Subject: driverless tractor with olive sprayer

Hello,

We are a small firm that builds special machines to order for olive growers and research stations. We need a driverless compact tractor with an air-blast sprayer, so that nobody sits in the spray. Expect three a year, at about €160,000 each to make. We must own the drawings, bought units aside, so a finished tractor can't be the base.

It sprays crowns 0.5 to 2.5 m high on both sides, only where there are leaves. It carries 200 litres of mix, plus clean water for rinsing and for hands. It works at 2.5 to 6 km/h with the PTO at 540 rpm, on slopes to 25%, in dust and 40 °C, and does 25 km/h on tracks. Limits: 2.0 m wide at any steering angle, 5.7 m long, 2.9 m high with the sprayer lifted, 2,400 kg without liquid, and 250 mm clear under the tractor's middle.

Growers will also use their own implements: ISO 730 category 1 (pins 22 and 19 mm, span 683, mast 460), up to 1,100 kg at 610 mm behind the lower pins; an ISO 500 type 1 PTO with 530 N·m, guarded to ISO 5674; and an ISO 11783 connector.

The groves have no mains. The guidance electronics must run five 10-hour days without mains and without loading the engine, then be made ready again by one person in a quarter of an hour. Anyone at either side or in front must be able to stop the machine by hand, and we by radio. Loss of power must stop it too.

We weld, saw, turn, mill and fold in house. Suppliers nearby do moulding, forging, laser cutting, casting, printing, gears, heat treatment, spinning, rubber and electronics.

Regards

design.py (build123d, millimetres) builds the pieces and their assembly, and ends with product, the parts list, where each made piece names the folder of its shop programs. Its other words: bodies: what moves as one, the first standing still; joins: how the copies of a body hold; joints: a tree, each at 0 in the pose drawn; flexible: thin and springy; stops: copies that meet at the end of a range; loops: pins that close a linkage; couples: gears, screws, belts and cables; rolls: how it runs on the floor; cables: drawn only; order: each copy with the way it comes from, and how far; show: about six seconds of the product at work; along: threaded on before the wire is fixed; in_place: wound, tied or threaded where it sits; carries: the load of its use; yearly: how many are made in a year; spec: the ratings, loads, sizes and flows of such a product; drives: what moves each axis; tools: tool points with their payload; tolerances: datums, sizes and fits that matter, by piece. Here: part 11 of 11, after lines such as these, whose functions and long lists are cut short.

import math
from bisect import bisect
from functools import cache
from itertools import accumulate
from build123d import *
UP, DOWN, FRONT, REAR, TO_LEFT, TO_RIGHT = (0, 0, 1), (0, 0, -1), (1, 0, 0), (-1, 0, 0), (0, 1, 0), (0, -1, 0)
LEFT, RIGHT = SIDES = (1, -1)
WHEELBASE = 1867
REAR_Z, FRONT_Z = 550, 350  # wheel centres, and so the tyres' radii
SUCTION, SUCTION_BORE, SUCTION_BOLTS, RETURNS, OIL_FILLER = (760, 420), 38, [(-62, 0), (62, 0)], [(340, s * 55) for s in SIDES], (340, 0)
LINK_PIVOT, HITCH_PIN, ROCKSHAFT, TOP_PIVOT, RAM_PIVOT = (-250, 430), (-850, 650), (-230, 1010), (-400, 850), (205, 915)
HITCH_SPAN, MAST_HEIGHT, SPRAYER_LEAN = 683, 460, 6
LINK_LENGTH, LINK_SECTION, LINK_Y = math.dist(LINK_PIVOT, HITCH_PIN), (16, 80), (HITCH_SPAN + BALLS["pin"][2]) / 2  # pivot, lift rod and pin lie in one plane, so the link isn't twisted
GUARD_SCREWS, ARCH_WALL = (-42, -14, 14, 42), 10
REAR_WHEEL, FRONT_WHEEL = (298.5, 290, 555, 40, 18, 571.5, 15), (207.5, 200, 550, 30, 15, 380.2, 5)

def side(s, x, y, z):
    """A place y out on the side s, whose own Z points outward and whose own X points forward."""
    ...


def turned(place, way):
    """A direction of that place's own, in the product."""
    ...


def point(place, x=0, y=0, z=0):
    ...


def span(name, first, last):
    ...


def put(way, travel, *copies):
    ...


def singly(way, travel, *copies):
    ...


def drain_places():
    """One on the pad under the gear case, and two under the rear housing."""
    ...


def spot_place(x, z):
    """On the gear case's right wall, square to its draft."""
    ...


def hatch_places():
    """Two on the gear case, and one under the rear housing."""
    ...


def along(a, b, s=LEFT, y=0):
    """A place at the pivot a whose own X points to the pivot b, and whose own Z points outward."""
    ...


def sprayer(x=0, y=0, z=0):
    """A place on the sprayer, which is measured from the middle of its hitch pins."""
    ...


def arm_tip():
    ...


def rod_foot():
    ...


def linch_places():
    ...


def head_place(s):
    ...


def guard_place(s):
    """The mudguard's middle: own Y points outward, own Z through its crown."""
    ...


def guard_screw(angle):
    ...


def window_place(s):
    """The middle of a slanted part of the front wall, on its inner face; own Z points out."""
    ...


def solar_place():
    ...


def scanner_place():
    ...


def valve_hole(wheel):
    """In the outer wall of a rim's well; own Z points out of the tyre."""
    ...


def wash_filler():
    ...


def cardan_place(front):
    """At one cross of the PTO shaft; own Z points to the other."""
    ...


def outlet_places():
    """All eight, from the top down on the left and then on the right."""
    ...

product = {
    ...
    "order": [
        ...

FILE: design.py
        {"group": "gear case", "steps": [
            {"put": ["Gear case-1"]}, put(REAR, 30, "Bearing 6206 outer-1", "Bearing 6206 inner-1"), put(REAR, 20, "Bearing 6204 outer-1", "Bearing 6204 inner-1"),
            {"group": "rear pinion", "steps": [
                {"put": ["Pinion carrier-1"]}, put(REAR, 30, "Bearing 32008 outer-1", "Bearing 32008 inner-1"), put(REAR, 10, "Shim 40-1"), put(REAR, 250, "Bevel pinion-1"),
                put(FRONT, 150, "Bearing 32008 outer-2", "Bearing 32008 inner-2"), put(FRONT, 130, "Shaft nut M40-2"), put(FRONT, 130, "Seal 35x72-1")]},
            put(REAR, 140, "@rear pinion"), put(REAR, 50, *span("Bolt M8x30", 13, 16)), put(FRONT, 540, "Drop gear-1"), put(FRONT, 500, "Circlip 30-1"),
            {"group": "front drive shaft", "steps": [
                {"put": ["Front drive shaft-1"]}, put(REAR, 90, "Drop gear-2"), put(REAR, 40, "Circlip 30-2")]},
            put(FRONT, 550, "@front drive shaft"), put(FRONT, 530, "Reverser case-1", "Reverser output-1", "Reverser input-1"), put(REAR, 60, *span("Cap screw M10x45", 1, 4)),
            put(REAR, 10, "PTO clutch case-1", "PTO clutch input-1", "PTO clutch output-1"), put(FRONT, 540, *span("Cap screw M10x45", 5, 8))]},
        put(FRONT, 330, "@gear case"), put(FRONT, 540, *span("Bolt M12x45", 1, 8)),
        {"group": "variator", "steps": [
            {"put": ["Input shaft-1"]}, put(FRONT, 340, "Fixed sheave-1"), put(FRONT, 280, "Variator chain-1"),
            {"group": "driven shaft", "steps": [{"put": ["Variator shaft-1"]}, put(REAR, 260, "Fixed sheave-2")]},
            put(FRONT, 300, "@driven shaft"),
            {"group": "driven sheave", "steps": [
                {"put": ["Sliding sheave-1"]}, put(REAR, 50, "Cylinder seal-1"), put(REAR, 40, "Driven sheave spring-1")]},
            put(REAR, 250, "@driven sheave"),
            {"group": "driven piston", "steps": [
                {"put": ["Sheave piston-1"]}, put(FRONT, 20, "Piston ring-1"), put(FRONT, 60, "Cylinder seal-2"), put(REAR, 80, "Oil collar-1"),
                put(REAR, 20, "Circlip 60-1")]},
            put(REAR, 190, "@driven piston"), put(REAR, 80, "Shaft nut M35-1"),
            {"group": "driving sheave", "steps": [
                {"put": ["Sliding sheave-2"]}, put(FRONT, 50, "Cylinder seal-3"), put(FRONT, 40, "Driving sheave spring-1")]},
            put(FRONT, 250, "@driving sheave"),
            {"group": "driving piston", "steps": [
                {"put": ["Sheave piston-2"]}, put(REAR, 20, "Piston ring-2"), put(REAR, 60, "Cylinder seal-4"), put(FRONT, 80, "Oil collar-2"), put(FRONT, 20, "Circlip 60-2")]},
            put(FRONT, 190, "@driving piston"), put(FRONT, 140, "Shaft nut M35-2")]},
        put(FRONT, 660, "@variator"),
        {"group": "bell housing", "steps": [
            {"put": ["Bell housing-1"]}, put(FRONT, 70, "Seal 30x52-3"), put(FRONT, 70, "Seal 30x52-4"), put(REAR, 30, "Bearing NUP206 outer-6", "Bearing NUP206 inner-6"),
            put(REAR, 30, "Bearing NUP206 outer-7", "Bearing NUP206 inner-7"), put(REAR, 30, "Bearing 6206 outer-2", "Bearing 6206 inner-2"), put(REAR, 40, "Dowel-7", "Dowel-8")]},
        put(turned(spot_place(*SUCTION), UP), 10, "Oil filter-1"), put(turned(spot_place(*SUCTION), UP), 30, "Bolt M8x20-13", "Bolt M8x20-14"),
        put(TO_RIGHT, 20, "Cable gland-1"), put(UP, 40, "Hose stud-3", "Hose stud-4"), put(UP, 20, "Cable gland-2"), put(UP, 20, "Filler breather-1"),
        put(DOWN, 20, "Oil plug-4"), put(turned(drain_places()[1], UP), 20, "Oil plug-5", "Oil plug-6"),
        {"group": "lift frame", "steps": [
            {"group": "left hitch plate", "steps": [
                {"put": ["Left hitch plate-1"]}, put(TO_LEFT, 30, "Bush 60-1"), put(TO_LEFT, 10, "Transmission valve-1"), put(TO_RIGHT, 50, "Bolt M8x35-1", "Bolt M8x35-2")]},
            {"put": ["@left hitch plate"]},
            {"group": "rockshaft", "steps": [
                {"put": ["Rockshaft-1"]}, put(TO_LEFT, 380, "Ram crank-1"), put(TO_RIGHT, 380, "Ram crank-2"), put(FRONT, 70, "Ram barrel-1", "Ram rod-1"),
                put(TO_RIGHT, 100, "Pivot screw 25x71-1"), put(TO_LEFT, 30, "Nut M16-1"), put(TO_LEFT, 180, "Ram pin-1"), put(TO_RIGHT, 120, "Circlip 60-3"),
                put(TO_LEFT, 120, "Circlip 60-4")]},
            put(TO_RIGHT, 280, "@rockshaft"), put(TO_RIGHT, 270, "Hitch bar-1"),
            {"group": "right hitch plate", "steps": [
                {"put": ["Right hitch plate-1"]}, put(TO_RIGHT, 30, "Bush 60-2"), put(TO_RIGHT, 10, "Hitch valve-1"), put(TO_LEFT, 50, "Bolt M8x35-3", "Bolt M8x35-4")]},
            put(TO_RIGHT, 280, "@right hitch plate")]},
        put(REAR, 520, "@lift frame"), put(TO_LEFT, 60, *span("Bolt M16x40", 3, 7)), put(TO_RIGHT, 60, *span("Bolt M16x40", 8, 12)), put(UP, 120, "Top link-1"),
        put(UP, 200, "Pin sleeve-1", "Pin sleeve-2"), put(TO_RIGHT, 260, "Pivot screw 25x230-1"), put(TO_LEFT, 250, "Circlip 60-5"), put(TO_LEFT, 40, "Circlip 60-6"),
        {"group": "left linkage", "steps": [
            {"put": ["Lower link-1"]}, put(turned(along(LINK_PIVOT, HITCH_PIN), REAR), 10, "Pivot ball end-1", "Pivot ball-1"),
            put(turned(along(LINK_PIVOT, HITCH_PIN), FRONT), 10, "Hitch ball end-1", "Hitch ball-1"), put(turned(along(arm_tip(), rod_foot(), LEFT, LINK_Y), REAR), 70, "Lift rod-1"),
            put(turned(along(arm_tip(), rod_foot(), LEFT, LINK_Y), REAR), 60, "Lift arm-1"), put(TO_LEFT, 70, "Pivot screw 20x40-1", "Pivot screw 20x40-2"),
            put(TO_RIGHT, 30, "Stabiliser-1"), put(TO_RIGHT, 50, "Bolt M12x25-1", "Bolt M12x25-2")]},
        put(TO_LEFT, 250, "@left linkage"), put(TO_LEFT, 20, "Circlip 60-7"), put(TO_LEFT, 10, "Hub washer-3"), put(TO_LEFT, 50, "Bolt M16x30-1"),
        put(TO_RIGHT, 250, "Circlip 60-8"), put(TO_RIGHT, 40, "Circlip 60-9"),
        {"group": "right linkage", "steps": [
            {"put": ["Lower link-2"]}, put(turned(along(LINK_PIVOT, HITCH_PIN), REAR), 10, "Pivot ball end-2", "Pivot ball-2"),
            put(turned(along(LINK_PIVOT, HITCH_PIN), FRONT), 10, "Hitch ball end-2", "Hitch ball-2"), put(turned(along(arm_tip(), rod_foot(), RIGHT, LINK_Y), REAR), 70, "Lift rod-2"),
            put(turned(along(arm_tip(), rod_foot(), RIGHT, LINK_Y), REAR), 60, "Lift arm-2"), put(TO_RIGHT, 70, "Pivot screw 20x40-3", "Pivot screw 20x40-4"),
            put(TO_LEFT, 30, "Stabiliser-2"), put(TO_LEFT, 50, "Bolt M12x25-3", "Bolt M12x25-4")]},
        put(TO_RIGHT, 250, "@right linkage"), put(TO_RIGHT, 20, "Circlip 60-10"), put(TO_RIGHT, 10, "Hub washer-4"), put(TO_RIGHT, 50, "Bolt M16x30-2"),
        {"group": "engine", "steps": [
            {"put": ["Engine block-1", "Crankshaft-1", "Engine fan-1", "Alternator pulley-1"]}, {"put": ["Fan belt-1"], "in_place": "wound"}, put(TO_RIGHT, 100, "Hydraulic pump-1"),
            put(REAR, 40, "Cap screw M10x35-1", "Cap screw M10x35-2"), put(DOWN, 15, "Fuel filter-1"), put(TO_LEFT, 200, "Silencer-1"),
            put(UP, 50, "Bolt M8x30-17", "Bolt M8x30-18"), put(REAR, 20, "@bell housing"), put(REAR, 110, *span("Cap screw M10x90", 1, 12))]},
        put(FRONT, 140, "@engine"), *singly(REAR, 60, *span("Bolt M12x40", 21, 28)),
        put(TO_RIGHT, 40, "Hose stud-1", "Hose stud-2"), put(FRONT, 90, "Front drive clutch case-1", "Front drive clutch hub-1", "Front drive clutch hub-2"),
        put(FRONT, 140, *span("Bolt M8x130", 1, 4)), {"put": ["Frame rail-1"], "path": [(0, 25, 0), (0, 0, -520)]},
        {"group": "right rail", "steps": [
            {"put": ["Frame rail-2"]}, put(TO_RIGHT, 10, "Steering valve-1"), put(TO_LEFT, 50, "Bolt M8x30-19", "Bolt M8x30-20")]},
        put(TO_RIGHT, 120, "@right rail"), put(TO_LEFT, 60, *span("Bolt M14x40", 1, 4)), put(TO_RIGHT, 60, *span("Bolt M14x40", 5, 8)),

        put(turned(hatch_places()[0], UP), 10, "Hatch gasket-1", "Hatch gasket-2"), put(turned(hatch_places()[0], UP), 10, "Hatch-1", "Hatch-2"),
        put(turned(hatch_places()[0], UP), 30, *span("Bolt M8x20", 1, 8)), put(turned(hatch_places()[2], UP), 10, "Hatch gasket-3"),
        put(turned(hatch_places()[2], UP), 10, "Hatch-3"), put(turned(hatch_places()[2], UP), 30, *span("Bolt M8x20", 9, 12)), put(FRONT, 50, "Propeller shaft-1"), put(FRONT, 50, "Coupling sleeve-1"),
        {"group": "front axle", "steps": [
            {"put": ["Centre housing-1"]}, put(REAR, 20, "Oil plug-7", "Axle breather-1"),
            {"group": "front differential", "steps": [
                {"put": ["Diff case-2"]}, put(TO_LEFT, 130, "Crown wheel-2"), put(TO_RIGHT, 100, "Side gear-3"), put(TO_RIGHT, 80, "Spider washer-3", "Spider washer-4"),
                put(TO_RIGHT, 80, "Spider gear-3", "Spider gear-4"),
                put(FRONT, 150, "Diff pin-2"), put(TO_RIGHT, 50, "Side gear-4"), put(TO_RIGHT, 30, "Diff lid-2"), put(TO_RIGHT, 50, *span("Bolt M10x30", 9, 16)),
                put(TO_LEFT, 30, "Bearing 32010 outer-5", "Bearing 32010 inner-5"), put(TO_RIGHT, 30, "Bearing 32010 outer-6", "Bearing 32010 inner-6")]},
            put(FRONT, 210, "@front differential"),
            {"group": "left axle arm", "steps": [
                {"put": ["Axle tube-1"]}, put(TO_RIGHT, 20, "Inner axle flange-1"), put(TO_RIGHT, 30, "Shim 80-3"), put(TO_LEFT, 20, "Outer axle flange-1")]},
            put(TO_LEFT, 60, "@left axle arm"), *singly(TO_LEFT, 60, *span("Bolt M12x35", 1, 6)), put(TO_LEFT, 380, "Half shaft-1"), put(TO_LEFT, 50, "Shim 68-1"),
            put(TO_LEFT, 50, "Bearing 32008 outer-3", "Bearing 32008 inner-3"), put(TO_LEFT, 50, "Half shaft gear-1"),
            {"group": "left wheel end", "steps": [
                {"put": ["Swivel case-1"]}, put(turned(head_place(LEFT), UP), 110, "Bearing 32010 outer-7", "Bearing 32010 inner-7"),
                put(turned(head_place(LEFT), DOWN), 130, "Bearing 32010 outer-8", "Bearing 32010 inner-8"),
                {"group": "left kingpin", "steps": [
                    {"put": ["Kingpin head-1"]}, put(turned(head_place(LEFT), DOWN), 75, "Kingpin tube-1"), put(turned(head_place(LEFT), UP), 70, "Shaft nut M45-1"),
                    put(turned(head_place(LEFT), DOWN), 30, "Needle bearing-1"),
                    put(turned(head_place(LEFT), DOWN), 150, "Swivel seal-1")]},
                put(turned(head_place(LEFT), UP), 240, "@left kingpin"), put(turned(head_place(LEFT), DOWN), 110, "Shaft nut M50-1"),
                {"group": "left kingpin shaft", "steps": [
                    {"put": ["Kingpin shaft-1"]}, put(turned(head_place(LEFT), UP), 50, "Kingpin gear-1"), put(turned(head_place(LEFT), UP), 10, "Circlip 30-3")]},
                put(turned(head_place(LEFT), UP), 320, "@left kingpin shaft"),
                {"group": "left kingpin cover", "steps": [
                    {"put": ["Kingpin cover-1"]}, put(turned(head_place(LEFT), DOWN), 30, "Shim 68-2"), put(turned(head_place(LEFT), DOWN), 30, "Bearing 32008 outer-4", "Bearing 32008 inner-4")]},
                put(turned(head_place(LEFT), UP), 30, "@left kingpin cover"), put(turned(head_place(LEFT), UP), 40, *span("Cap screw M6x20", 1, 3)),
                put(turned(head_place(LEFT), DOWN), 80, "Hub pinion-1"), put(turned(head_place(LEFT), DOWN), 50, "Circlip 30-4"),
                put(turned(head_place(LEFT), DOWN), 50, "End cap 110-1"), put(turned(head_place(LEFT), DOWN), 20, "Oil plug-8"),
                {"group": "left front hub", "steps": [
                    {"put": ["Hub cover-1"]}, put(TO_LEFT, 40, "Bearing 32010 outer-10", "Bearing 32010 inner-10"), put(TO_LEFT, 20, "Seal 58x80-2"), put(TO_LEFT, 100, "Front hub-1"),
                    put(TO_RIGHT, 70, "Shim 80-5"), put(TO_RIGHT, 70, "Bearing 32010 outer-9", "Bearing 32010 inner-9"),
                    put(TO_RIGHT, 50, "Hub gear-1"), put(TO_RIGHT, 30, "Shaft nut M30-1")]},
                put(TO_LEFT, 60, "@left front hub"), put(TO_LEFT, 40, *span("Bolt M8x25", 1, 8)), put(UP, 60, "Steering arm-1"),
                put(UP, 60, "Bolt M16x40-13", "Bolt M16x40-14")]},
            put(TO_LEFT, 70, "@left wheel end"), *singly(TO_RIGHT, 50, *span("Bolt M10x30", 17, 20)),
            {"group": "right axle arm", "steps": [
                {"put": ["Axle tube-2"]}, put(TO_LEFT, 20, "Inner axle flange-2"), put(TO_LEFT, 30, "Shim 80-4"), put(TO_RIGHT, 20, "Outer axle flange-2")]},
            put(TO_RIGHT, 60, "@right axle arm"), *singly(TO_RIGHT, 60, *span("Bolt M12x35", 7, 12)), put(TO_RIGHT, 380, "Half shaft-2"), put(TO_RIGHT, 50, "Shim 68-3"),
            put(TO_RIGHT, 50, "Bearing 32008 outer-5", "Bearing 32008 inner-5"), put(TO_RIGHT, 50, "Half shaft gear-2"),
            {"group": "right wheel end", "steps": [
                {"put": ["Swivel case-2"]}, put(turned(head_place(RIGHT), UP), 110, "Bearing 32010 outer-11", "Bearing 32010 inner-11"),
                put(turned(head_place(RIGHT), DOWN), 130, "Bearing 32010 outer-12", "Bearing 32010 inner-12"),
                {"group": "right kingpin", "steps": [
                    {"put": ["Kingpin head-2"]}, put(turned(head_place(RIGHT), DOWN), 75, "Kingpin tube-2"), put(turned(head_place(RIGHT), UP), 70, "Shaft nut M45-2"),
                    put(turned(head_place(RIGHT), DOWN), 30, "Needle bearing-2"),
                    put(turned(head_place(RIGHT), DOWN), 150, "Swivel seal-2")]},
                put(turned(head_place(RIGHT), UP), 240, "@right kingpin"), put(turned(head_place(RIGHT), DOWN), 110, "Shaft nut M50-2"),
                {"group": "right kingpin shaft", "steps": [
                    {"put": ["Kingpin shaft-2"]}, put(turned(head_place(RIGHT), UP), 50, "Kingpin gear-2"), put(turned(head_place(RIGHT), UP), 10, "Circlip 30-5")]},
                put(turned(head_place(RIGHT), UP), 320, "@right kingpin shaft"),
                {"group": "right kingpin cover", "steps": [
                    {"put": ["Kingpin cover-2"]}, put(turned(head_place(RIGHT), DOWN), 30, "Shim 68-4"), put(turned(head_place(RIGHT), DOWN), 30, "Bearing 32008 outer-6", "Bearing 32008 inner-6")]},
                put(turned(head_place(RIGHT), UP), 30, "@right kingpin cover"), put(turned(head_place(RIGHT), UP), 40, *span("Cap screw M6x20", 4, 6)),
                put(turned(head_place(RIGHT), DOWN), 80, "Hub pinion-2"), put(turned(head_place(RIGHT), DOWN), 50, "Circlip 30-6"),
                put(turned(head_place(RIGHT), DOWN), 50, "End cap 110-2"), put(turned(head_place(RIGHT), DOWN), 20, "Oil plug-9"),
                {"group": "right front hub", "steps": [
                    {"put": ["Hub cover-2"]}, put(TO_RIGHT, 40, "Bearing 32010 outer-14", "Bearing 32010 inner-14"), put(TO_RIGHT, 20, "Seal 58x80-3"), put(TO_RIGHT, 100, "Front hub-2"),
                    put(TO_LEFT, 70, "Shim 80-6"), put(TO_LEFT, 70, "Bearing 32010 outer-13", "Bearing 32010 inner-13"),
                    put(TO_LEFT, 50, "Hub gear-2"), put(TO_LEFT, 30, "Shaft nut M30-2")]},
                put(TO_RIGHT, 60, "@right front hub"), put(TO_RIGHT, 40, *span("Bolt M8x25", 9, 16)), put(UP, 60, "Steering arm-2"),
                put(UP, 60, "Bolt M16x40-15", "Bolt M16x40-16")]},
            put(TO_RIGHT, 70, "@right wheel end"), *singly(TO_LEFT, 50, *span("Bolt M10x30", 21, 24)),
            {"group": "front pinion", "steps": [
                {"put": ["Nose carrier-1"]}, put(FRONT, 30, "Bearing 32008 outer-7", "Bearing 32008 inner-7"), put(FRONT, 10, "Shim 40-2"), put(FRONT, 250, "Bevel pinion-2"),
                put(REAR, 150, "Bearing 32008 outer-8", "Bearing 32008 inner-8"), put(REAR, 130, "Shaft nut M40-3"), put(REAR, 130, "Seal 35x72-2")]},
            put(REAR, 80, "@front pinion"), put(REAR, 50, *span("Bolt M8x30", 21, 24)),
            {"group": "axle cover", "steps": [
                {"put": ["Axle cover-1"]}, put(FRONT, 30, "Trunnion-1")]},
            put(FRONT, 10, "@axle cover"), put(FRONT, 60, *span("Bolt M10x40", 1, 6)),
            {"group": "steering", "steps": [
                {"put": ["Steering barrel-1", "Steering rod-1"]}, put(TO_LEFT, 25, "Inner ball stud-1", "Track rod-1", "Outer ball stud-1"),
                put(TO_RIGHT, 25, "Inner ball stud-2", "Track rod-2", "Outer ball stud-2")]},
            put(UP, 130, "@steering"), put(FRONT, 110, *span("Cap screw M10x90", 13, 16)),
            {"group": "rear bracket", "steps": [
                {"put": ["Axle bracket-1"]}, put(TO_LEFT, 10, "Bracket foot-1"), put(TO_RIGHT, 10, "Bracket foot-2"), put(FRONT, 30, "Bush 84-1"),
                put(FRONT, 33, "Grommet 36x25-1", "Grommet 36x25-2")]},
            put(REAR, 200, "@rear bracket"),
            {"group": "front bracket", "steps": [
                {"put": ["Axle bracket-2"]}, put(TO_LEFT, 10, "Bracket foot-3"), put(TO_RIGHT, 10, "Bracket foot-4"), put(REAR, 30, "Bush 84-2"), put(REAR, 33, "Grommet 36x25-3", "Grommet 36x25-4")]},
            put(FRONT, 40, "@front bracket")]},
        put(FRONT, 760, "@front axle"), put(TO_LEFT, 60, *span("Bolt M14x30", 1, 8)), put(TO_RIGHT, 60, *span("Bolt M14x30", 9, 16)),
        put(DOWN, 20, "Set screw-1", "Set screw-2"),
        {"group": "nose tray", "steps": [
            {"put": ["Nose tray-1"]}, put(UP, 20, *span("Rivet nut M6", 1, 4)), put(UP, 20, "Rivet nut M6-5", "Rivet nut M6-6"),
            put(UP, 12, "Grommet 36x4-1", "Grommet 36x4-2"), put(TO_LEFT, 70, "Left vent screen-1"), *singly(UP, 30, "Button screw M6x12-1", "Button screw M6x12-2"),
            put(TO_RIGHT, 70, "Right vent screen-1"), *singly(UP, 30, "Button screw M6x12-3", "Button screw M6x12-4"), put(UP, 10, "Grille-1"),
            put(UP, 30, "Button screw M6x12-5", "Button screw M6x12-6"), put(UP, 10, "Radiator-1"), put(DOWN, 40, "Bolt M8x20-15", "Bolt M8x20-16"),
            put(UP, 420, "Starter battery-1"), put(DOWN, 30, "Bolt M6x16-1", "Bolt M6x16-2"), put(UP, 200, "Air cleaner-1"), *singly(FRONT, 40, "Bolt M8x20-17", "Bolt M8x20-18")]},
        {"put": ["@nose tray"], "path": [(0, 0, 9), (38, 0, 0), (0, 0, 500)]}, *singly(UP, 40, *span("Bolt M8x20", 19, 22)), put(TO_LEFT, 130, "Left headlamp-1"),
        put(DOWN, 30, "Bolt M6x16-3"), put(TO_RIGHT, 130, "Right headlamp-1"), put(DOWN, 30, "Bolt M6x16-4"), put(UP, 140, *span("Rubber mount", 1, 4)),
        {"group": "enclosure", "steps": [
            {"put": ["Cab rear beam-1"]}, put(UP, 50, "Deck rail-1", "Deck rail-2"), put(UP, 50, "Cab front beam-1"), put(FRONT, 50, "Cab front post-1", "Cab front post-2"),
            put(UP, 50, *span("Crush sleeve M10x40", 1, 4)), put(UP, 10, "Cab rear post-1", "Cab rear post-2"), put(UP, 410, "Deck-1"), put(TO_LEFT, 150, "Arch wall-1"),
            put(TO_RIGHT, 150, "Arch wall-2"), put(UP, 10, "Cab top beam-1", "Cab top beam-2"), put(UP, 50, "Cab top rail-1", "Cab top rail-2"),
            put(TO_LEFT, 20, "Rivet nut M6-7", "Rivet nut M6-8"), put(TO_RIGHT, 20, "Rivet nut M6-9", "Rivet nut M6-10"), put(FRONT, 20, *span("Rivet nut M6", 11, 18)),
            put(REAR, 20, *span("Rivet nut M6", 19, 22)), put(UP, 20, *span("Rivet nut M6", 23, 26)), put(TO_LEFT, 20, *span("Rivet nut M6", 27, 29)),
            put(TO_RIGHT, 20, *span("Rivet nut M6", 30, 32)), put(UP, 11, *span("Grommet 50x3", 1, 3)), put(DOWN, 20, *span("Standoff", 1, 4)),
            put(UP, 10, "Interface board-1"), put(UP, 20, *span("Cap screw M3x8", 1, 4)),
            {"group": "fuel tank", "steps": [
                {"put": ["Fuel tank-1"]}, put(TO_LEFT, 13, "Grommet 50x5-1"), put(FRONT, 13, "Tank outlet 12x5-1"), put(TO_LEFT, 20, "Filler neck-1")]},
            put(DOWN, 20, "@fuel tank"), put(DOWN, 750, "Fuel tank strap-1", "Fuel tank strap-2"), put(DOWN, 30, *span("Bolt M6x16", 5, 8)), put(UP, 20, *span("Nut M6", 1, 4)),
            put(UP, 30, "Guidance computer-1"), put(UP, 30, "Vehicle controller-1"), put(UP, 30, "Satellite receiver-1"), put(UP, 30, "Safety controller-1"),
            put(UP, 30, "Fuse box-1"), put(UP, 30, "Charge controller-1"), put(UP, 30, "Equipment battery-1"), put(DOWN, 30, *span("Bolt M6x16", 9, 22))]},
        put(UP, 820, "@enclosure"), {"put": [*span("Bolt M10x55", 1, 4)], "path": [(0, 0, 330), (1200, 0, 0)]}, put(turned(guard_place(LEFT), TO_LEFT), 140, "Mudguard-1"),
        put(turned(guard_place(LEFT) * guard_screw(GUARD_SCREWS[0]), UP), 30, "Button screw M5x16-1"),
        put(turned(guard_place(LEFT) * guard_screw(GUARD_SCREWS[1]), UP), 30, "Button screw M5x16-2"),
        put(turned(guard_place(LEFT) * guard_screw(GUARD_SCREWS[2]), UP), 30, "Button screw M5x16-3"),
        put(turned(guard_place(LEFT) * guard_screw(GUARD_SCREWS[3]), UP), 30, "Button screw M5x16-4"), put(turned(guard_place(RIGHT), TO_LEFT), 140, "Mudguard-2"),
        put(turned(guard_place(RIGHT) * guard_screw(GUARD_SCREWS[0]), UP), 30, "Button screw M5x16-5"),
        put(turned(guard_place(RIGHT) * guard_screw(GUARD_SCREWS[1]), UP), 30, "Button screw M5x16-6"),
        put(turned(guard_place(RIGHT) * guard_screw(GUARD_SCREWS[2]), UP), 30, "Button screw M5x16-7"),
        put(turned(guard_place(RIGHT) * guard_screw(GUARD_SCREWS[3]), UP), 30, "Button screw M5x16-8"),
        {"group": "front wall", "steps": [
            {"put": ["Front panel-1"]}, put(turned(window_place(LEFT), DOWN), 400, "Window-1"), put(turned(window_place(RIGHT), DOWN), 400, "Window-2"),
            put(FRONT, 10, "Grommet 50x2-1"), put(turned(window_place(LEFT), UP), 10, "Grommet 16x2-1"), put(turned(window_place(RIGHT), UP), 10, "Grommet 16x2-2")]},
        put(UP, 900, "@front wall"), put(FRONT, 30, *span("Button screw M6x12", 7, 10)), put(FRONT, 90, "Work lamp-1", "Work lens-1"),
        put(FRONT, 90, "Work lamp-2", "Work lens-2"), put(REAR, 70, "Bolt M6x55-1", "Bolt M6x55-2"),
        {"group": "rear wall", "steps": [
            {"put": ["Rear panel-1"]}, put(REAR, 30, "Implement socket-1", "Implement plug-1"), put(FRONT, 30, *span("Button screw M6x12", 11, 12)), put(REAR, 10, "Grommet 16x2-3", "Grommet 16x2-4"),
            {"group": "left lamp arm", "steps": [
                {"put": ["Lamp arm-1"]}, put(FRONT, 20, "Rivet nut M6-33", "Rivet nut M6-34")]},
            put(REAR, 20, "@left lamp arm"),
            {"group": "right lamp arm", "steps": [
                {"put": ["Lamp arm-2"]}, put(FRONT, 20, "Rivet nut M6-35", "Rivet nut M6-36")]},
            put(REAR, 20, "@right lamp arm"), put(FRONT, 30, *span("Button screw M6x12", 13, 16)), put(REAR, 10, "Work lamp-3", "Work lens-3"),
            put(REAR, 10, "Work lamp-4", "Work lens-4"), put(REAR, 10, "Tail lamp-1", "Tail lamp-2"), put(FRONT, 30, *span("Bolt M6x16", 23, 26))]},
        {"put": ["@rear wall"], "path": [(-30, 0, 0), (0, 0, 500)]}, put(REAR, 30, *span("Button screw M6x12", 17, 20)), put(TO_LEFT, 80, "Spacer M6x113-1"),
        put(TO_LEFT, 110, "Spacer M6x113-2"), put(TO_LEFT, 100, "Spacer M6x103-1"), put(TO_RIGHT, 80, "Spacer M6x113-3"), put(TO_RIGHT, 80, "Spacer M6x113-4"),
        put(TO_RIGHT, 100, "Spacer M6x103-2"), put(TO_LEFT, 10, *span("Rubber washer", 1, 3)), put(TO_RIGHT, 10, *span("Rubber washer", 4, 6)), put(UP, 340, "Cowl-1"),
        put(UP, 21, "Grommet 25x13-1"), put(UP, 420, "Bonnet-1"), put(TO_LEFT, 20, *span("Rubber washer", 7, 9)), put(TO_RIGHT, 20, *span("Rubber washer", 10, 12)),
        put(TO_LEFT, 40, *span("Button screw M6x20", 1, 3)), put(TO_RIGHT, 40, *span("Button screw M6x20", 4, 6)), put(UP, 10, "Roof plate-1"), put(UP, 11, "Grommet 25x3-1"),
        put(UP, 20, *span("Rivet nut M6", 37, 42)), put(UP, 30, *span("Button screw M6x12", 21, 24)), put(UP, 20, *span("Spacer M6x94", 1, 4)),
        put(UP, 10, *span("Rubber washer", 13, 16)), put(UP, 110, "Roof shell-1", "Roof shell-2"), put(UP, 30, *span("Button screw M6x20", 7, 10)),
        {"group": "visor", "steps": [{"put": ["Visor-1"]}, put(FRONT, 20, "Button screw M6x12-25", "Button screw M6x12-26"), put(REAR, 20, "Nut M6-5", "Nut M6-6")]}, put(UP, 140, "@visor"),
        put(UP, 30, "Button screw M6x12-27", "Button screw M6x12-28"),
        {"group": "solar panel", "steps": [
            {"put": ["Solar frame-1", "Solar glass-1"]}, put(DOWN, 30, "Rear solar foot-1"), put(DOWN, 50, "Front solar foot-1"), put(DOWN, 20, *span("Rivet nut M6", 43, 46)),
            put(turned(solar_place(), DOWN), 30, *span("Bolt M6x12", 1, 4))]},
        put(UP, 10, "@solar panel"), put(DOWN, 30, *span("Bolt M6x12", 5, 8)),
        {"group": "left side", "steps": [
            {"put": ["Left side panel-1"]}, put(DOWN, 50, "Step-1"), put(TO_LEFT, 20, "Button screw M6x8-1", "Button screw M6x8-2")]},
        put(TO_LEFT, 260, "@left side"), put(TO_LEFT, 30, *span("Button screw M6x12", 29, 31)), put(TO_LEFT, 30, "Button screw M6x12-32", "Button screw M6x12-33"),
        {"group": "right side", "steps": [
            {"put": ["Right side panel-1"]}, put(DOWN, 50, "Step-2"), put(TO_RIGHT, 20, "Button screw M6x8-3", "Button screw M6x8-4")]},
        put(TO_RIGHT, 260, "@right side"), put(TO_RIGHT, 30, *span("Button screw M6x12", 34, 36)), put(TO_RIGHT, 30, "Button screw M6x12-37", "Button screw M6x12-38"),
        {"group": "gantry", "steps": [
            {"put": ["Gantry beam-1"]}, put(DOWN, 10, "Gantry post-1", "Gantry post-2"), put(REAR, 10, "Gantry arm-1"), put(REAR, 10, "Gantry foot-1"),
            put(REAR, 10, "Gantry arm-2"), put(REAR, 10, "Gantry foot-2"), put(TO_LEFT, 10, "Beacon arm-1"), put(UP, 60, "Crush sleeve M8x50-1", "Crush sleeve M8x50-2"),
            put(UP, 11, "Grommet 25x3-2"), put(DOWN, 11, "Grommet 25x3-3")]},
        put(FRONT, 40, "@gantry"), *singly(FRONT, 40, *span("Cap screw M6x20", 7, 10)), put(UP, 10, "Bar packer-1", "Bar packer-2"),
        {"group": "sensor bar", "steps": [
            {"put": ["Sensor bar-1"]}, put(UP, 60, "Crush sleeve M8x50-3", "Crush sleeve M8x50-4"), put(UP, 20, *span("Rivet nut M6", 47, 50)), put(DOWN, 11, "Grommet 25x3-4"),
            put(REAR, 11, *span("Grommet 16x3", 1, 4))]},
        put(UP, 10, "@sensor bar"), put(UP, 150, "Bolt M8x130-5", "Bolt M8x130-6"), put(DOWN, 20, "Nut M8-1", "Nut M8-2"), put(UP, 70, *span("Saddle", 1, 4)),
        put(UP, 20, "Whip aerial-1", "Whip aerial-2"), put(UP, 20, "Router-1"), put(UP, 20, "Camera pedestal-1", "Camera housing-1", "Camera window-1"),
        put(UP, 620, "Antenna base-1", "Antenna dome-1"), put(DOWN, 80, "Antenna bolt-1"), put(TO_LEFT, 10, "Stop plate-1"), put(TO_LEFT, 10, "Stop box-1", "Stop button-1"),
        put(TO_RIGHT, 80, "Bolt M6x65-1", "Bolt M6x65-2"), put(TO_LEFT, 10, "Signal lamp-1"), put(TO_RIGHT, 30, "Bolt M6x16-27", "Bolt M6x16-28"),
        put(UP, 620, "Antenna base-2", "Antenna dome-2"), put(DOWN, 80, "Antenna bolt-2"), put(TO_RIGHT, 10, "Stop plate-2"), put(TO_RIGHT, 10, "Stop box-2", "Stop button-2"),
        put(TO_LEFT, 80, "Bolt M6x65-3", "Bolt M6x65-4"), put(TO_RIGHT, 10, "Signal lamp-2"), put(TO_LEFT, 30, "Bolt M6x16-29", "Bolt M6x16-30"),
        put(UP, 10, "Beacon base-1", "Beacon dome-1"), put(DOWN, 50, "Bolt M6x35-1"),
        {"group": "outrigger", "steps": [
            {"put": ["Left outrigger tube-1", "Outrigger tube-1"]}, put(UP, 50, "Outrigger cross tube-1", "Outrigger cross tube-2"),
            put(TO_LEFT, 50, "Crush sleeve M10x40-5", "Crush sleeve M10x40-6"), put(TO_RIGHT, 50, "Crush sleeve M10x40-7", "Crush sleeve M10x40-8"),
            put(TO_LEFT, 50, "Crush sleeve M8x40-1", "Crush sleeve M8x40-2"), put(UP, 20, *span("Rivet nut M6", 51, 54)), put(REAR, 20, "Rivet nut M6-55", "Rivet nut M6-56")]},
        put(UP, 240, "@outrigger"), put(TO_LEFT, 90, "Bolt M10x70-1", "Bolt M10x70-2"), put(TO_RIGHT, 90, "Bolt M10x70-3", "Bolt M10x70-4"),
        put(TO_RIGHT, 20, "Nut M10-1", "Nut M10-2"), put(TO_LEFT, 20, "Nut M10-3", "Nut M10-4"),
        {"group": "stop post", "steps": [{"put": ["Stop post-1"]}, put(TO_RIGHT, 10, "Post foot-1"), put(UP, 10, "Post cap-1")]}, put(TO_LEFT, 10, "@stop post"),

        put(TO_RIGHT, 70, "Bolt M8x55-1", "Bolt M8x55-2"), put(TO_LEFT, 20, "Nut M8-3", "Nut M8-4"), put(UP, 10, "Stop box-3", "Stop button-3"),
        put(DOWN, 30, "Bolt M6x16-31", "Bolt M6x16-32"), put(REAR, 20, "Lead plug-1"),
        {"group": "front box", "steps": [
            {"put": ["Box tray-1"]}, put(REAR, 10, "Box end-1"), put(FRONT, 10, "Box end-2"), put(UP, 20, *span("Rivet nut M5", 1, 4)), put(DOWN, 10, "Grommet 25x2-1"),
            {"put": ["Leak sensor-1"], "path": [(0, -40, 0), (0, 0, 130)]}, put(TO_LEFT, 30, "Button screw M6x12-39"), put(UP, 560, "Fuel cell-1"), put(UP, 560, "Fuel cell converter-1"),
            {"group": "bottle rack", "steps": [
                {"put": ["Bottle rack-1"]}, put(DOWN, 20, "Rivet nut M6-57", "Rivet nut M6-58")]},
            put(UP, 560, "@bottle rack"), put(UP, 560, "Hydride bottle-1", "Hydride bottle-2"), put(DOWN, 30, *span("Bolt M6x12", 9, 12)),
            put(DOWN, 30, *span("Bolt M6x12", 13, 16))]},
        put(UP, 200, "@front box"), put(UP, 30, *span("Bolt M6x12", 17, 20)),
        {"group": "lid", "steps": [
            {"put": ["Box lid-1"]}, put(UP, 10, "Handle-1", "Handle-2"), put(DOWN, 30, *span("Button screw M6x12", 40, 43))]},
        put(UP, 10, "@lid"), put(UP, 20, *span("Knob", 1, 4)),
        {"group": "scanner", "steps": [
            {"put": ["Lower shield-1"]}, put(turned(scanner_place(), UP), 20, "Rivet nut M6-59", "Rivet nut M6-60"),
            put(turned(scanner_place(), DOWN), 50, "Scanner body-1", "Scanner window-1"),
            put(turned(scanner_place(), UP), 30, "Button screw M6x12-44", "Button screw M6x12-45"), put(turned(scanner_place(), UP), 20, "Spacer M6x40-1", "Spacer M6x40-2"),
            put(turned(scanner_place(), UP), 10, "Upper shield-1"), put(turned(scanner_place(), UP), 20, "Rivet nut M6-61", "Rivet nut M6-62"),
            put(turned(scanner_place(), UP), 30, "Button screw M6x12-46", "Button screw M6x12-47"), put(turned(scanner_place(), UP), 10, "Scanner hanger-1"),
            put(turned(scanner_place(), UP), 30, "Button screw M6x12-48", "Button screw M6x12-49")]},
        put(REAR, 30, "@scanner"), put(REAR, 30, "Bolt M6x12-21", "Bolt M6x12-22"),
        {"group": "left rear wheel", "steps": [
            {"put": ["Rear rim-1"]}, put(TO_LEFT, 190, *span("Rim lug", 1, 4)), put(TO_LEFT, 220, "Rear disc-1"), put(TO_LEFT, 50, *span("Bolt M14x30", 17, 24)),
            put(turned(side(LEFT, 0, REAR_WHEEL[2], REAR_Z) * valve_hole(REAR_WHEEL), DOWN), 40, "Tyre valve-1"), put(TO_LEFT, 320, "Rear tyre-1")]},
        put(TO_LEFT, 240, "@left rear wheel"), put(TO_LEFT, 50, *span("Bolt M16x30", 3, 10)),
        {"group": "left front wheel", "steps": [
            {"put": ["Front rim-1"]}, put(TO_LEFT, 140, "Front disc-1"),
            put(turned(side(LEFT, WHEELBASE, FRONT_WHEEL[2], FRONT_Z) * valve_hole(FRONT_WHEEL), DOWN), 40, "Tyre valve-2"), put(TO_LEFT, 230, "Front tyre-1")]},
        put(TO_LEFT, 110, "@left front wheel"), put(TO_LEFT, 40, *span("Bolt M14x20", 1, 6)),
        {"group": "right rear wheel", "steps": [
            {"put": ["Rear rim-2"]}, put(TO_RIGHT, 190, *span("Rim lug", 5, 8)), put(TO_RIGHT, 220, "Rear disc-2"), put(TO_RIGHT, 50, *span("Bolt M14x30", 25, 32)),
            put(turned(side(RIGHT, 0, REAR_WHEEL[2], REAR_Z) * valve_hole(REAR_WHEEL), DOWN), 40, "Tyre valve-3"), put(TO_RIGHT, 320, "Rear tyre-2")]},
        put(TO_RIGHT, 240, "@right rear wheel"), put(TO_RIGHT, 50, *span("Bolt M16x30", 11, 18)),
        {"group": "right front wheel", "steps": [
            {"put": ["Front rim-2"]}, put(TO_RIGHT, 140, "Front disc-2"),
            put(turned(side(RIGHT, WHEELBASE, FRONT_WHEEL[2], FRONT_Z) * valve_hole(FRONT_WHEEL), DOWN), 40, "Tyre valve-4"), put(TO_RIGHT, 230, "Front tyre-2")]},
        put(TO_RIGHT, 110, "@right front wheel"), put(TO_RIGHT, 40, *span("Bolt M14x20", 7, 12)),
        {"group": "sprayer", "steps": [
            {"put": ["Wheel beam-1"]}, put(turned(sprayer(), UP), 10, "Pump plate-1"), put(turned(sprayer(), UP), 10, "Base rail-1"),
            put(turned(sprayer(), UP), 10, "Front upright-1"), put(turned(sprayer(), UP), 10, "Middle upright-1"),
            put(turned(sprayer(), UP), 170, "Bearer-1"), put(turned(sprayer(), REAR), 10, "Tall post-1"), put(turned(sprayer(), UP), 900, "Short post-1"),
            put(turned(sprayer(), DOWN), 10, "Wheel leg-1"), put(TO_LEFT, 10, "Boss-1"), put(TO_LEFT, 10, "Boss-2"), put(TO_LEFT, 10, "Mast stay-1"),
            put(TO_LEFT, 10, *span("Outlet arm", 1, 4)), put(TO_LEFT, 10, "Outlet rail-1"), put(turned(sprayer(), REAR), 10, *span("Outlet bracket", 1, 4)),
            put(turned(sprayer(), UP), 10, "Base rail-2"), put(turned(sprayer(), UP), 10, "Front upright-2"),
            put(turned(sprayer(), UP), 10, "Middle upright-2"), put(turned(sprayer(), UP), 170, "Bearer-2"), put(turned(sprayer(), REAR), 10, "Tall post-2"),
            put(turned(sprayer(), UP), 900, "Short post-2"), put(turned(sprayer(), DOWN), 10, "Wheel leg-2"), put(TO_RIGHT, 10, "Boss-3"),
            put(TO_RIGHT, 10, "Boss-4"), put(TO_RIGHT, 10, "Mast stay-2"), put(TO_RIGHT, 10, *span("Outlet arm", 5, 8)), put(TO_RIGHT, 10, "Outlet rail-2"),
            put(turned(sprayer(), REAR), 10, *span("Outlet bracket", 5, 8)), put(turned(sprayer(), UP), 10, "Front belt beam-1"),
            put(turned(sprayer(), UP), 790, "Rear belt beam-1"), put(turned(sprayer(), FRONT), 10, "Mast lug-1", "Mast lug-2"), put(TO_LEFT, 10, "Mast-1"),
            put(TO_RIGHT, 10, "Mast-2"), put(turned(sprayer(), REAR), 50, *span("Crush sleeve M8x40", 3, 6)),
            put(TO_LEFT, 50, "Crush sleeve M8x40-7", "Crush sleeve M8x40-8"), put(TO_RIGHT, 50, "Crush sleeve M8x40-9", "Crush sleeve M8x40-10"),
            put(turned(sprayer(), UP), 50, *span("Crush sleeve M8x40", 11, 14)), put(turned(sprayer(), UP), 50, "Crush sleeve M8x40-15", "Crush sleeve M8x40-16"),
            put(turned(sprayer(), UP), 20, *span("Rivet nut M6", 63, 70)), put(TO_RIGHT, 20, "Rivet nut M6-71", "Rivet nut M6-72"),
            {"group": "fan casing", "steps": [
                {"put": ["Fan front plate-1"]}, put(turned(sprayer(), REAR), 10, "Fan wrapper-1"), put(turned(sprayer(), REAR), 10, "Fan back plate-1"),
                put(turned(sprayer(), UP), 10, "Fan top-1"), put(turned(sprayer(), UP), 10, *span("Spigot", 1, 8)),
                put(turned(sprayer(), REAR), 20, *span("Rivet nut M6", 73, 76)),
                put(turned(sprayer(), FRONT), 10, "Fan gearbox case-1", "Fan gearbox output-1", "Fan gearbox input-1"),
                put(turned(sprayer(), REAR), 40, *span("Bolt M10x30", 25, 28))]},
            put(turned(sprayer(), REAR), 10, "@fan casing"), put(turned(sprayer(), REAR), 270, *span("Cap screw M8x55", 1, 4)),
            *singly(turned(sprayer(), FRONT), 20, *span("Nut M8", 5, 8)),
            {"group": "fan rotor", "steps": [
                {"put": ["Fan disc-1"]}, put(turned(sprayer(), FRONT), 20, "Fan shaft-1"), put(turned(sprayer(), REAR), 10, *span("Fan blade", 1, 8)),
                put(turned(sprayer(), REAR), 10, "Fan ring-1")]},
            put(turned(sprayer(), REAR), 310, "@fan rotor"), put(turned(sprayer(), REAR), 10, "Inlet guard-1"),
            put(turned(sprayer(), REAR), 30, *span("Button screw M6x12", 50, 53)), put(turned(sprayer(), REAR), 11, *span("Bung 25x3", 1, 4)),
            put(turned(sprayer(), FRONT), 200, "Pump body-1", "Pump shaft-1"), put(turned(sprayer(), DOWN), 40, *span("Bolt M8x20", 23, 26)),
            {"group": "main tank", "steps": [
                {"put": ["Main tank-1"]}, put(TO_RIGHT, 120, "Wash tank-1"), put(TO_RIGHT, 12, "Grommet 16x4-1"), put(TO_RIGHT, 20, "Tap-1"),
                put(turned(sprayer() * wash_filler(), UP), 20, "Filler cap-1"), put(turned(sprayer(), UP), 30, "Tank lid-1"),
                put(turned(sprayer(), DOWN), 14, "Tank outlet 25x6-1"), put(turned(sprayer(), UP), 14, "Tank outlet 16x6-1")]},
            put(turned(sprayer(), UP), 170, "@main tank"), {"put": ["Side rail-1"], "path": [(0, 20, 0), point(Rot(0, SPRAYER_LEAN, 0), 800)]},
            {"put": ["Side rail-2"], "path": [(0, -20, 0), point(Rot(0, SPRAYER_LEAN, 0), 800)]}, put(turned(sprayer(), UP), 100, *span("Bolt M8x80", 9, 12)),
            put(turned(sprayer(), DOWN), 20, *span("Nut M8", 9, 12)),
            {"group": "rinse tank", "steps": [
                {"put": ["Rinse tank-1"]}, put(turned(sprayer(), FRONT), 20, "Filler cap-2"), put(TO_LEFT, 14, "Tank outlet 16x6-2")]},
            put(TO_RIGHT, 30, "@rinse tank"), put(TO_RIGHT, 160, "Rinse tank strap-1"), put(TO_RIGHT, 30, "Bolt M6x12-23", "Bolt M6x12-24"),
            put(turned(sprayer(), UP), 20, *span("Rivet nut M6", 77, 78)), put(TO_LEFT, 150, "Suction valve-1"),
            *singly(turned(sprayer(), UP), 30, *span("Bolt M6x16", 33, 34)), put(turned(sprayer(), UP), 110, "Regulator-1"), put(turned(sprayer(), UP), 25, "Regulator knob-1"),
            put(turned(sprayer(), FRONT), 25, "Regulator lever-1", "Regulator lever-2"), put(turned(sprayer(), DOWN), 70, "Bolt M8x55-3", "Bolt M8x55-4"),
            {"group": "cabinet", "steps": [
                {"put": ["Cabinet-1"]}, put(turned(sprayer(), DOWN), 10, *span("Grommet 25x2", 2, 6)), put(turned(sprayer(), FRONT), 250, "Sprayer controller-1"),
                put(turned(sprayer(), FRONT), 250, "Stepper driver-1"), put(turned(sprayer(), REAR), 30, *span("Bolt M6x12", 25, 28))]},
            put(turned(sprayer(), UP), 380, "@cabinet"), put(TO_LEFT, 70, "Bolt M8x55-5", "Bolt M8x55-6"), put(TO_RIGHT, 70, "Bolt M8x55-7", "Bolt M8x55-8"),
            *singly(TO_RIGHT, 60, "Nut M8-13", "Nut M8-14"), *singly(TO_LEFT, 60, "Nut M8-15", "Nut M8-16"), put(turned(sprayer(), FRONT), 10, "Cabinet door-1"),
            put(turned(sprayer(), FRONT), 40, "Lock screw-1", "Lock screw-2"), put(turned(sprayer(), FRONT), 40, "Button screw M5x25-1", "Button screw M5x25-2"),
            put(turned(sprayer(), UP), 20, *span("Solenoid valve", 1, 8)), put(turned(sprayer(), UP), 380, "Mast clip-1", "Mast clip-2"), put(turned(sprayer(), UP), 20, "Mast cap-1"),
            put(turned(sprayer(), REAR), 10, "Sonar-1"), put(turned(sprayer(), FRONT), 50, "Bolt M6x35-2"), put(TO_LEFT, 170, "Tilt motor-1", "Tilt disc-1"),
            put(turned(sprayer(), FRONT), 30, "Cap screw M6x12-1", "Cap screw M6x12-2"), put(turned(sprayer(), REAR), 10, "Rocker-1"),
            put(turned(sprayer(), REAR), 30, "Button screw M6x12-54", "Button screw M6x12-55"),
            {"group": "left outlet 1", "steps": [
                {"put": ["Outlet-1"]}, put(turned(outlet_places()[0], TO_LEFT), 40, "Nozzle-1"), put(turned(outlet_places()[0], TO_RIGHT), 40, "Nozzle-2")]},
            put(turned(sprayer(), REAR), 10, "@left outlet 1"), put(turned(sprayer(), REAR), 30, "Cap screw M6x12-3", "Cap screw M6x12-4"),
            {"group": "left outlet 2", "steps": [
                {"put": ["Outlet-2"]}, put(turned(sprayer(), UP), 40, "Nozzle-3"), put(turned(sprayer(), DOWN), 40, "Nozzle-4")]},
            put(turned(sprayer(), REAR), 10, "@left outlet 2"), put(turned(sprayer(), REAR), 30, "Cap screw M6x12-5", "Cap screw M6x12-6"),
            {"group": "left outlet 3", "steps": [
                {"put": ["Outlet-3"]}, put(turned(sprayer(), UP), 40, "Nozzle-5"), put(turned(sprayer(), DOWN), 40, "Nozzle-6")]},
            put(turned(sprayer(), REAR), 10, "@left outlet 3"), put(turned(sprayer(), REAR), 30, "Cap screw M6x12-7", "Cap screw M6x12-8"),
            put(TO_LEFT, 170, "Tilt motor-2", "Tilt disc-2"), put(turned(sprayer(), FRONT), 30, "Cap screw M6x12-9", "Cap screw M6x12-10"),
            put(turned(sprayer(), REAR), 10, "Rocker-2"), put(turned(sprayer(), REAR), 30, "Button screw M6x12-56", "Button screw M6x12-57"),
            {"group": "left outlet 4", "steps": [
                {"put": ["Outlet-4"]}, put(turned(sprayer(), UP), 40, "Nozzle-7"), put(turned(sprayer(), DOWN), 40, "Nozzle-8")]},
            put(turned(sprayer(), REAR), 10, "@left outlet 4"), put(turned(sprayer(), REAR), 30, "Cap screw M6x12-11", "Cap screw M6x12-12"),
            put(TO_LEFT, 50, "Support rim-1", "Support tyre-1"), put(TO_LEFT, 160, "Pivot screw 20x130-1"), put(turned(sprayer(), UP), 20, "Mast cap-2"),
            put(turned(sprayer(), REAR), 10, "Sonar-2"), put(turned(sprayer(), FRONT), 50, "Bolt M6x35-3"), put(TO_RIGHT, 170, "Tilt motor-3", "Tilt disc-3"),
            put(turned(sprayer(), FRONT), 30, "Cap screw M6x12-13", "Cap screw M6x12-14"), put(turned(sprayer(), REAR), 10, "Rocker-3"),
            put(turned(sprayer(), REAR), 30, "Button screw M6x12-58", "Button screw M6x12-59"),
            {"group": "right outlet 1", "steps": [
                {"put": ["Outlet-5"]}, put(turned(outlet_places()[4], TO_LEFT), 40, "Nozzle-9"), put(turned(outlet_places()[4], TO_RIGHT), 40, "Nozzle-10")]},
            put(turned(sprayer(), REAR), 10, "@right outlet 1"), put(turned(sprayer(), REAR), 30, "Cap screw M6x12-15", "Cap screw M6x12-16"),
            {"group": "right outlet 2", "steps": [
                {"put": ["Outlet-6"]}, put(turned(sprayer(), DOWN), 40, "Nozzle-11"), put(turned(sprayer(), UP), 40, "Nozzle-12")]},
            put(turned(sprayer(), REAR), 10, "@right outlet 2"), put(turned(sprayer(), REAR), 30, "Cap screw M6x12-17", "Cap screw M6x12-18"),
            {"group": "right outlet 3", "steps": [
                {"put": ["Outlet-7"]}, put(turned(sprayer(), DOWN), 40, "Nozzle-13"), put(turned(sprayer(), UP), 40, "Nozzle-14")]},
            put(turned(sprayer(), REAR), 10, "@right outlet 3"), put(turned(sprayer(), REAR), 30, "Cap screw M6x12-19", "Cap screw M6x12-20"),
            put(TO_RIGHT, 170, "Tilt motor-4", "Tilt disc-4"), put(turned(sprayer(), FRONT), 30, "Cap screw M6x12-21", "Cap screw M6x12-22"),
            put(turned(sprayer(), REAR), 10, "Rocker-4"), put(turned(sprayer(), REAR), 30, "Button screw M6x12-60", "Button screw M6x12-61"),
            {"group": "right outlet 4", "steps": [
                {"put": ["Outlet-8"]}, put(turned(sprayer(), DOWN), 40, "Nozzle-15"), put(turned(sprayer(), UP), 40, "Nozzle-16")]},
            put(turned(sprayer(), REAR), 10, "@right outlet 4"), put(turned(sprayer(), REAR), 30, "Cap screw M6x12-23", "Cap screw M6x12-24"),
            put(TO_RIGHT, 50, "Support rim-2", "Support tyre-2"), put(TO_RIGHT, 160, "Pivot screw 20x130-2"),
            put(turned(sprayer(), FRONT), 90, "Pump shield-1"), put(turned(sprayer(), FRONT), 190, *span("Bolt M8x20", 27, 30)),
            put(turned(sprayer(), FRONT), 170, "End yoke-1", "Cardan cross-1", "Inner cardan tube-1", "Rear cardan guard-1"), put(TO_LEFT, 110, "Yoke screw-1"), put(TO_LEFT, 11, "Bung 25x3-5")]},
        put(REAR, 80, "End yoke-2", "Cardan cross-2", "Outer cardan tube-1", "Front cardan guard-1"), put(TO_RIGHT, 70, "Yoke screw-2"),
        {"group": "PTO shield", "steps": [
            {"put": ["PTO shield-1"]}, put(TO_LEFT, 20, "Rivet nut M6-79", "Rivet nut M6-80"), put(TO_RIGHT, 20, "Rivet nut M6-81", "Rivet nut M6-82")]},
        put(REAR, 60, "@PTO shield"), put(TO_LEFT, 50, "Bolt M6x35-4", "Bolt M6x35-5"), put(TO_RIGHT, 50, "Bolt M6x35-6", "Bolt M6x35-7"),
        put(turned(cardan_place(True), UP), 270, "@sprayer"), put(TO_LEFT, 90, "Lower link pin-1"), put(TO_RIGHT, 90, "Lower link pin-2"),
        put(TO_LEFT, 100, "Top link pin-1"),
        *({"put": [f"Linch pin-{k}", f"Linch ring-{k}"], "path": [turned(place, (0, 48, 0)), turned(place, (0, 0, 600))]} for k, place in enumerate(linch_places()[:2], 1)),
        put(turned(sprayer(), UP), 1000, "Linch pin-3", "Linch ring-3"),
    ],
}
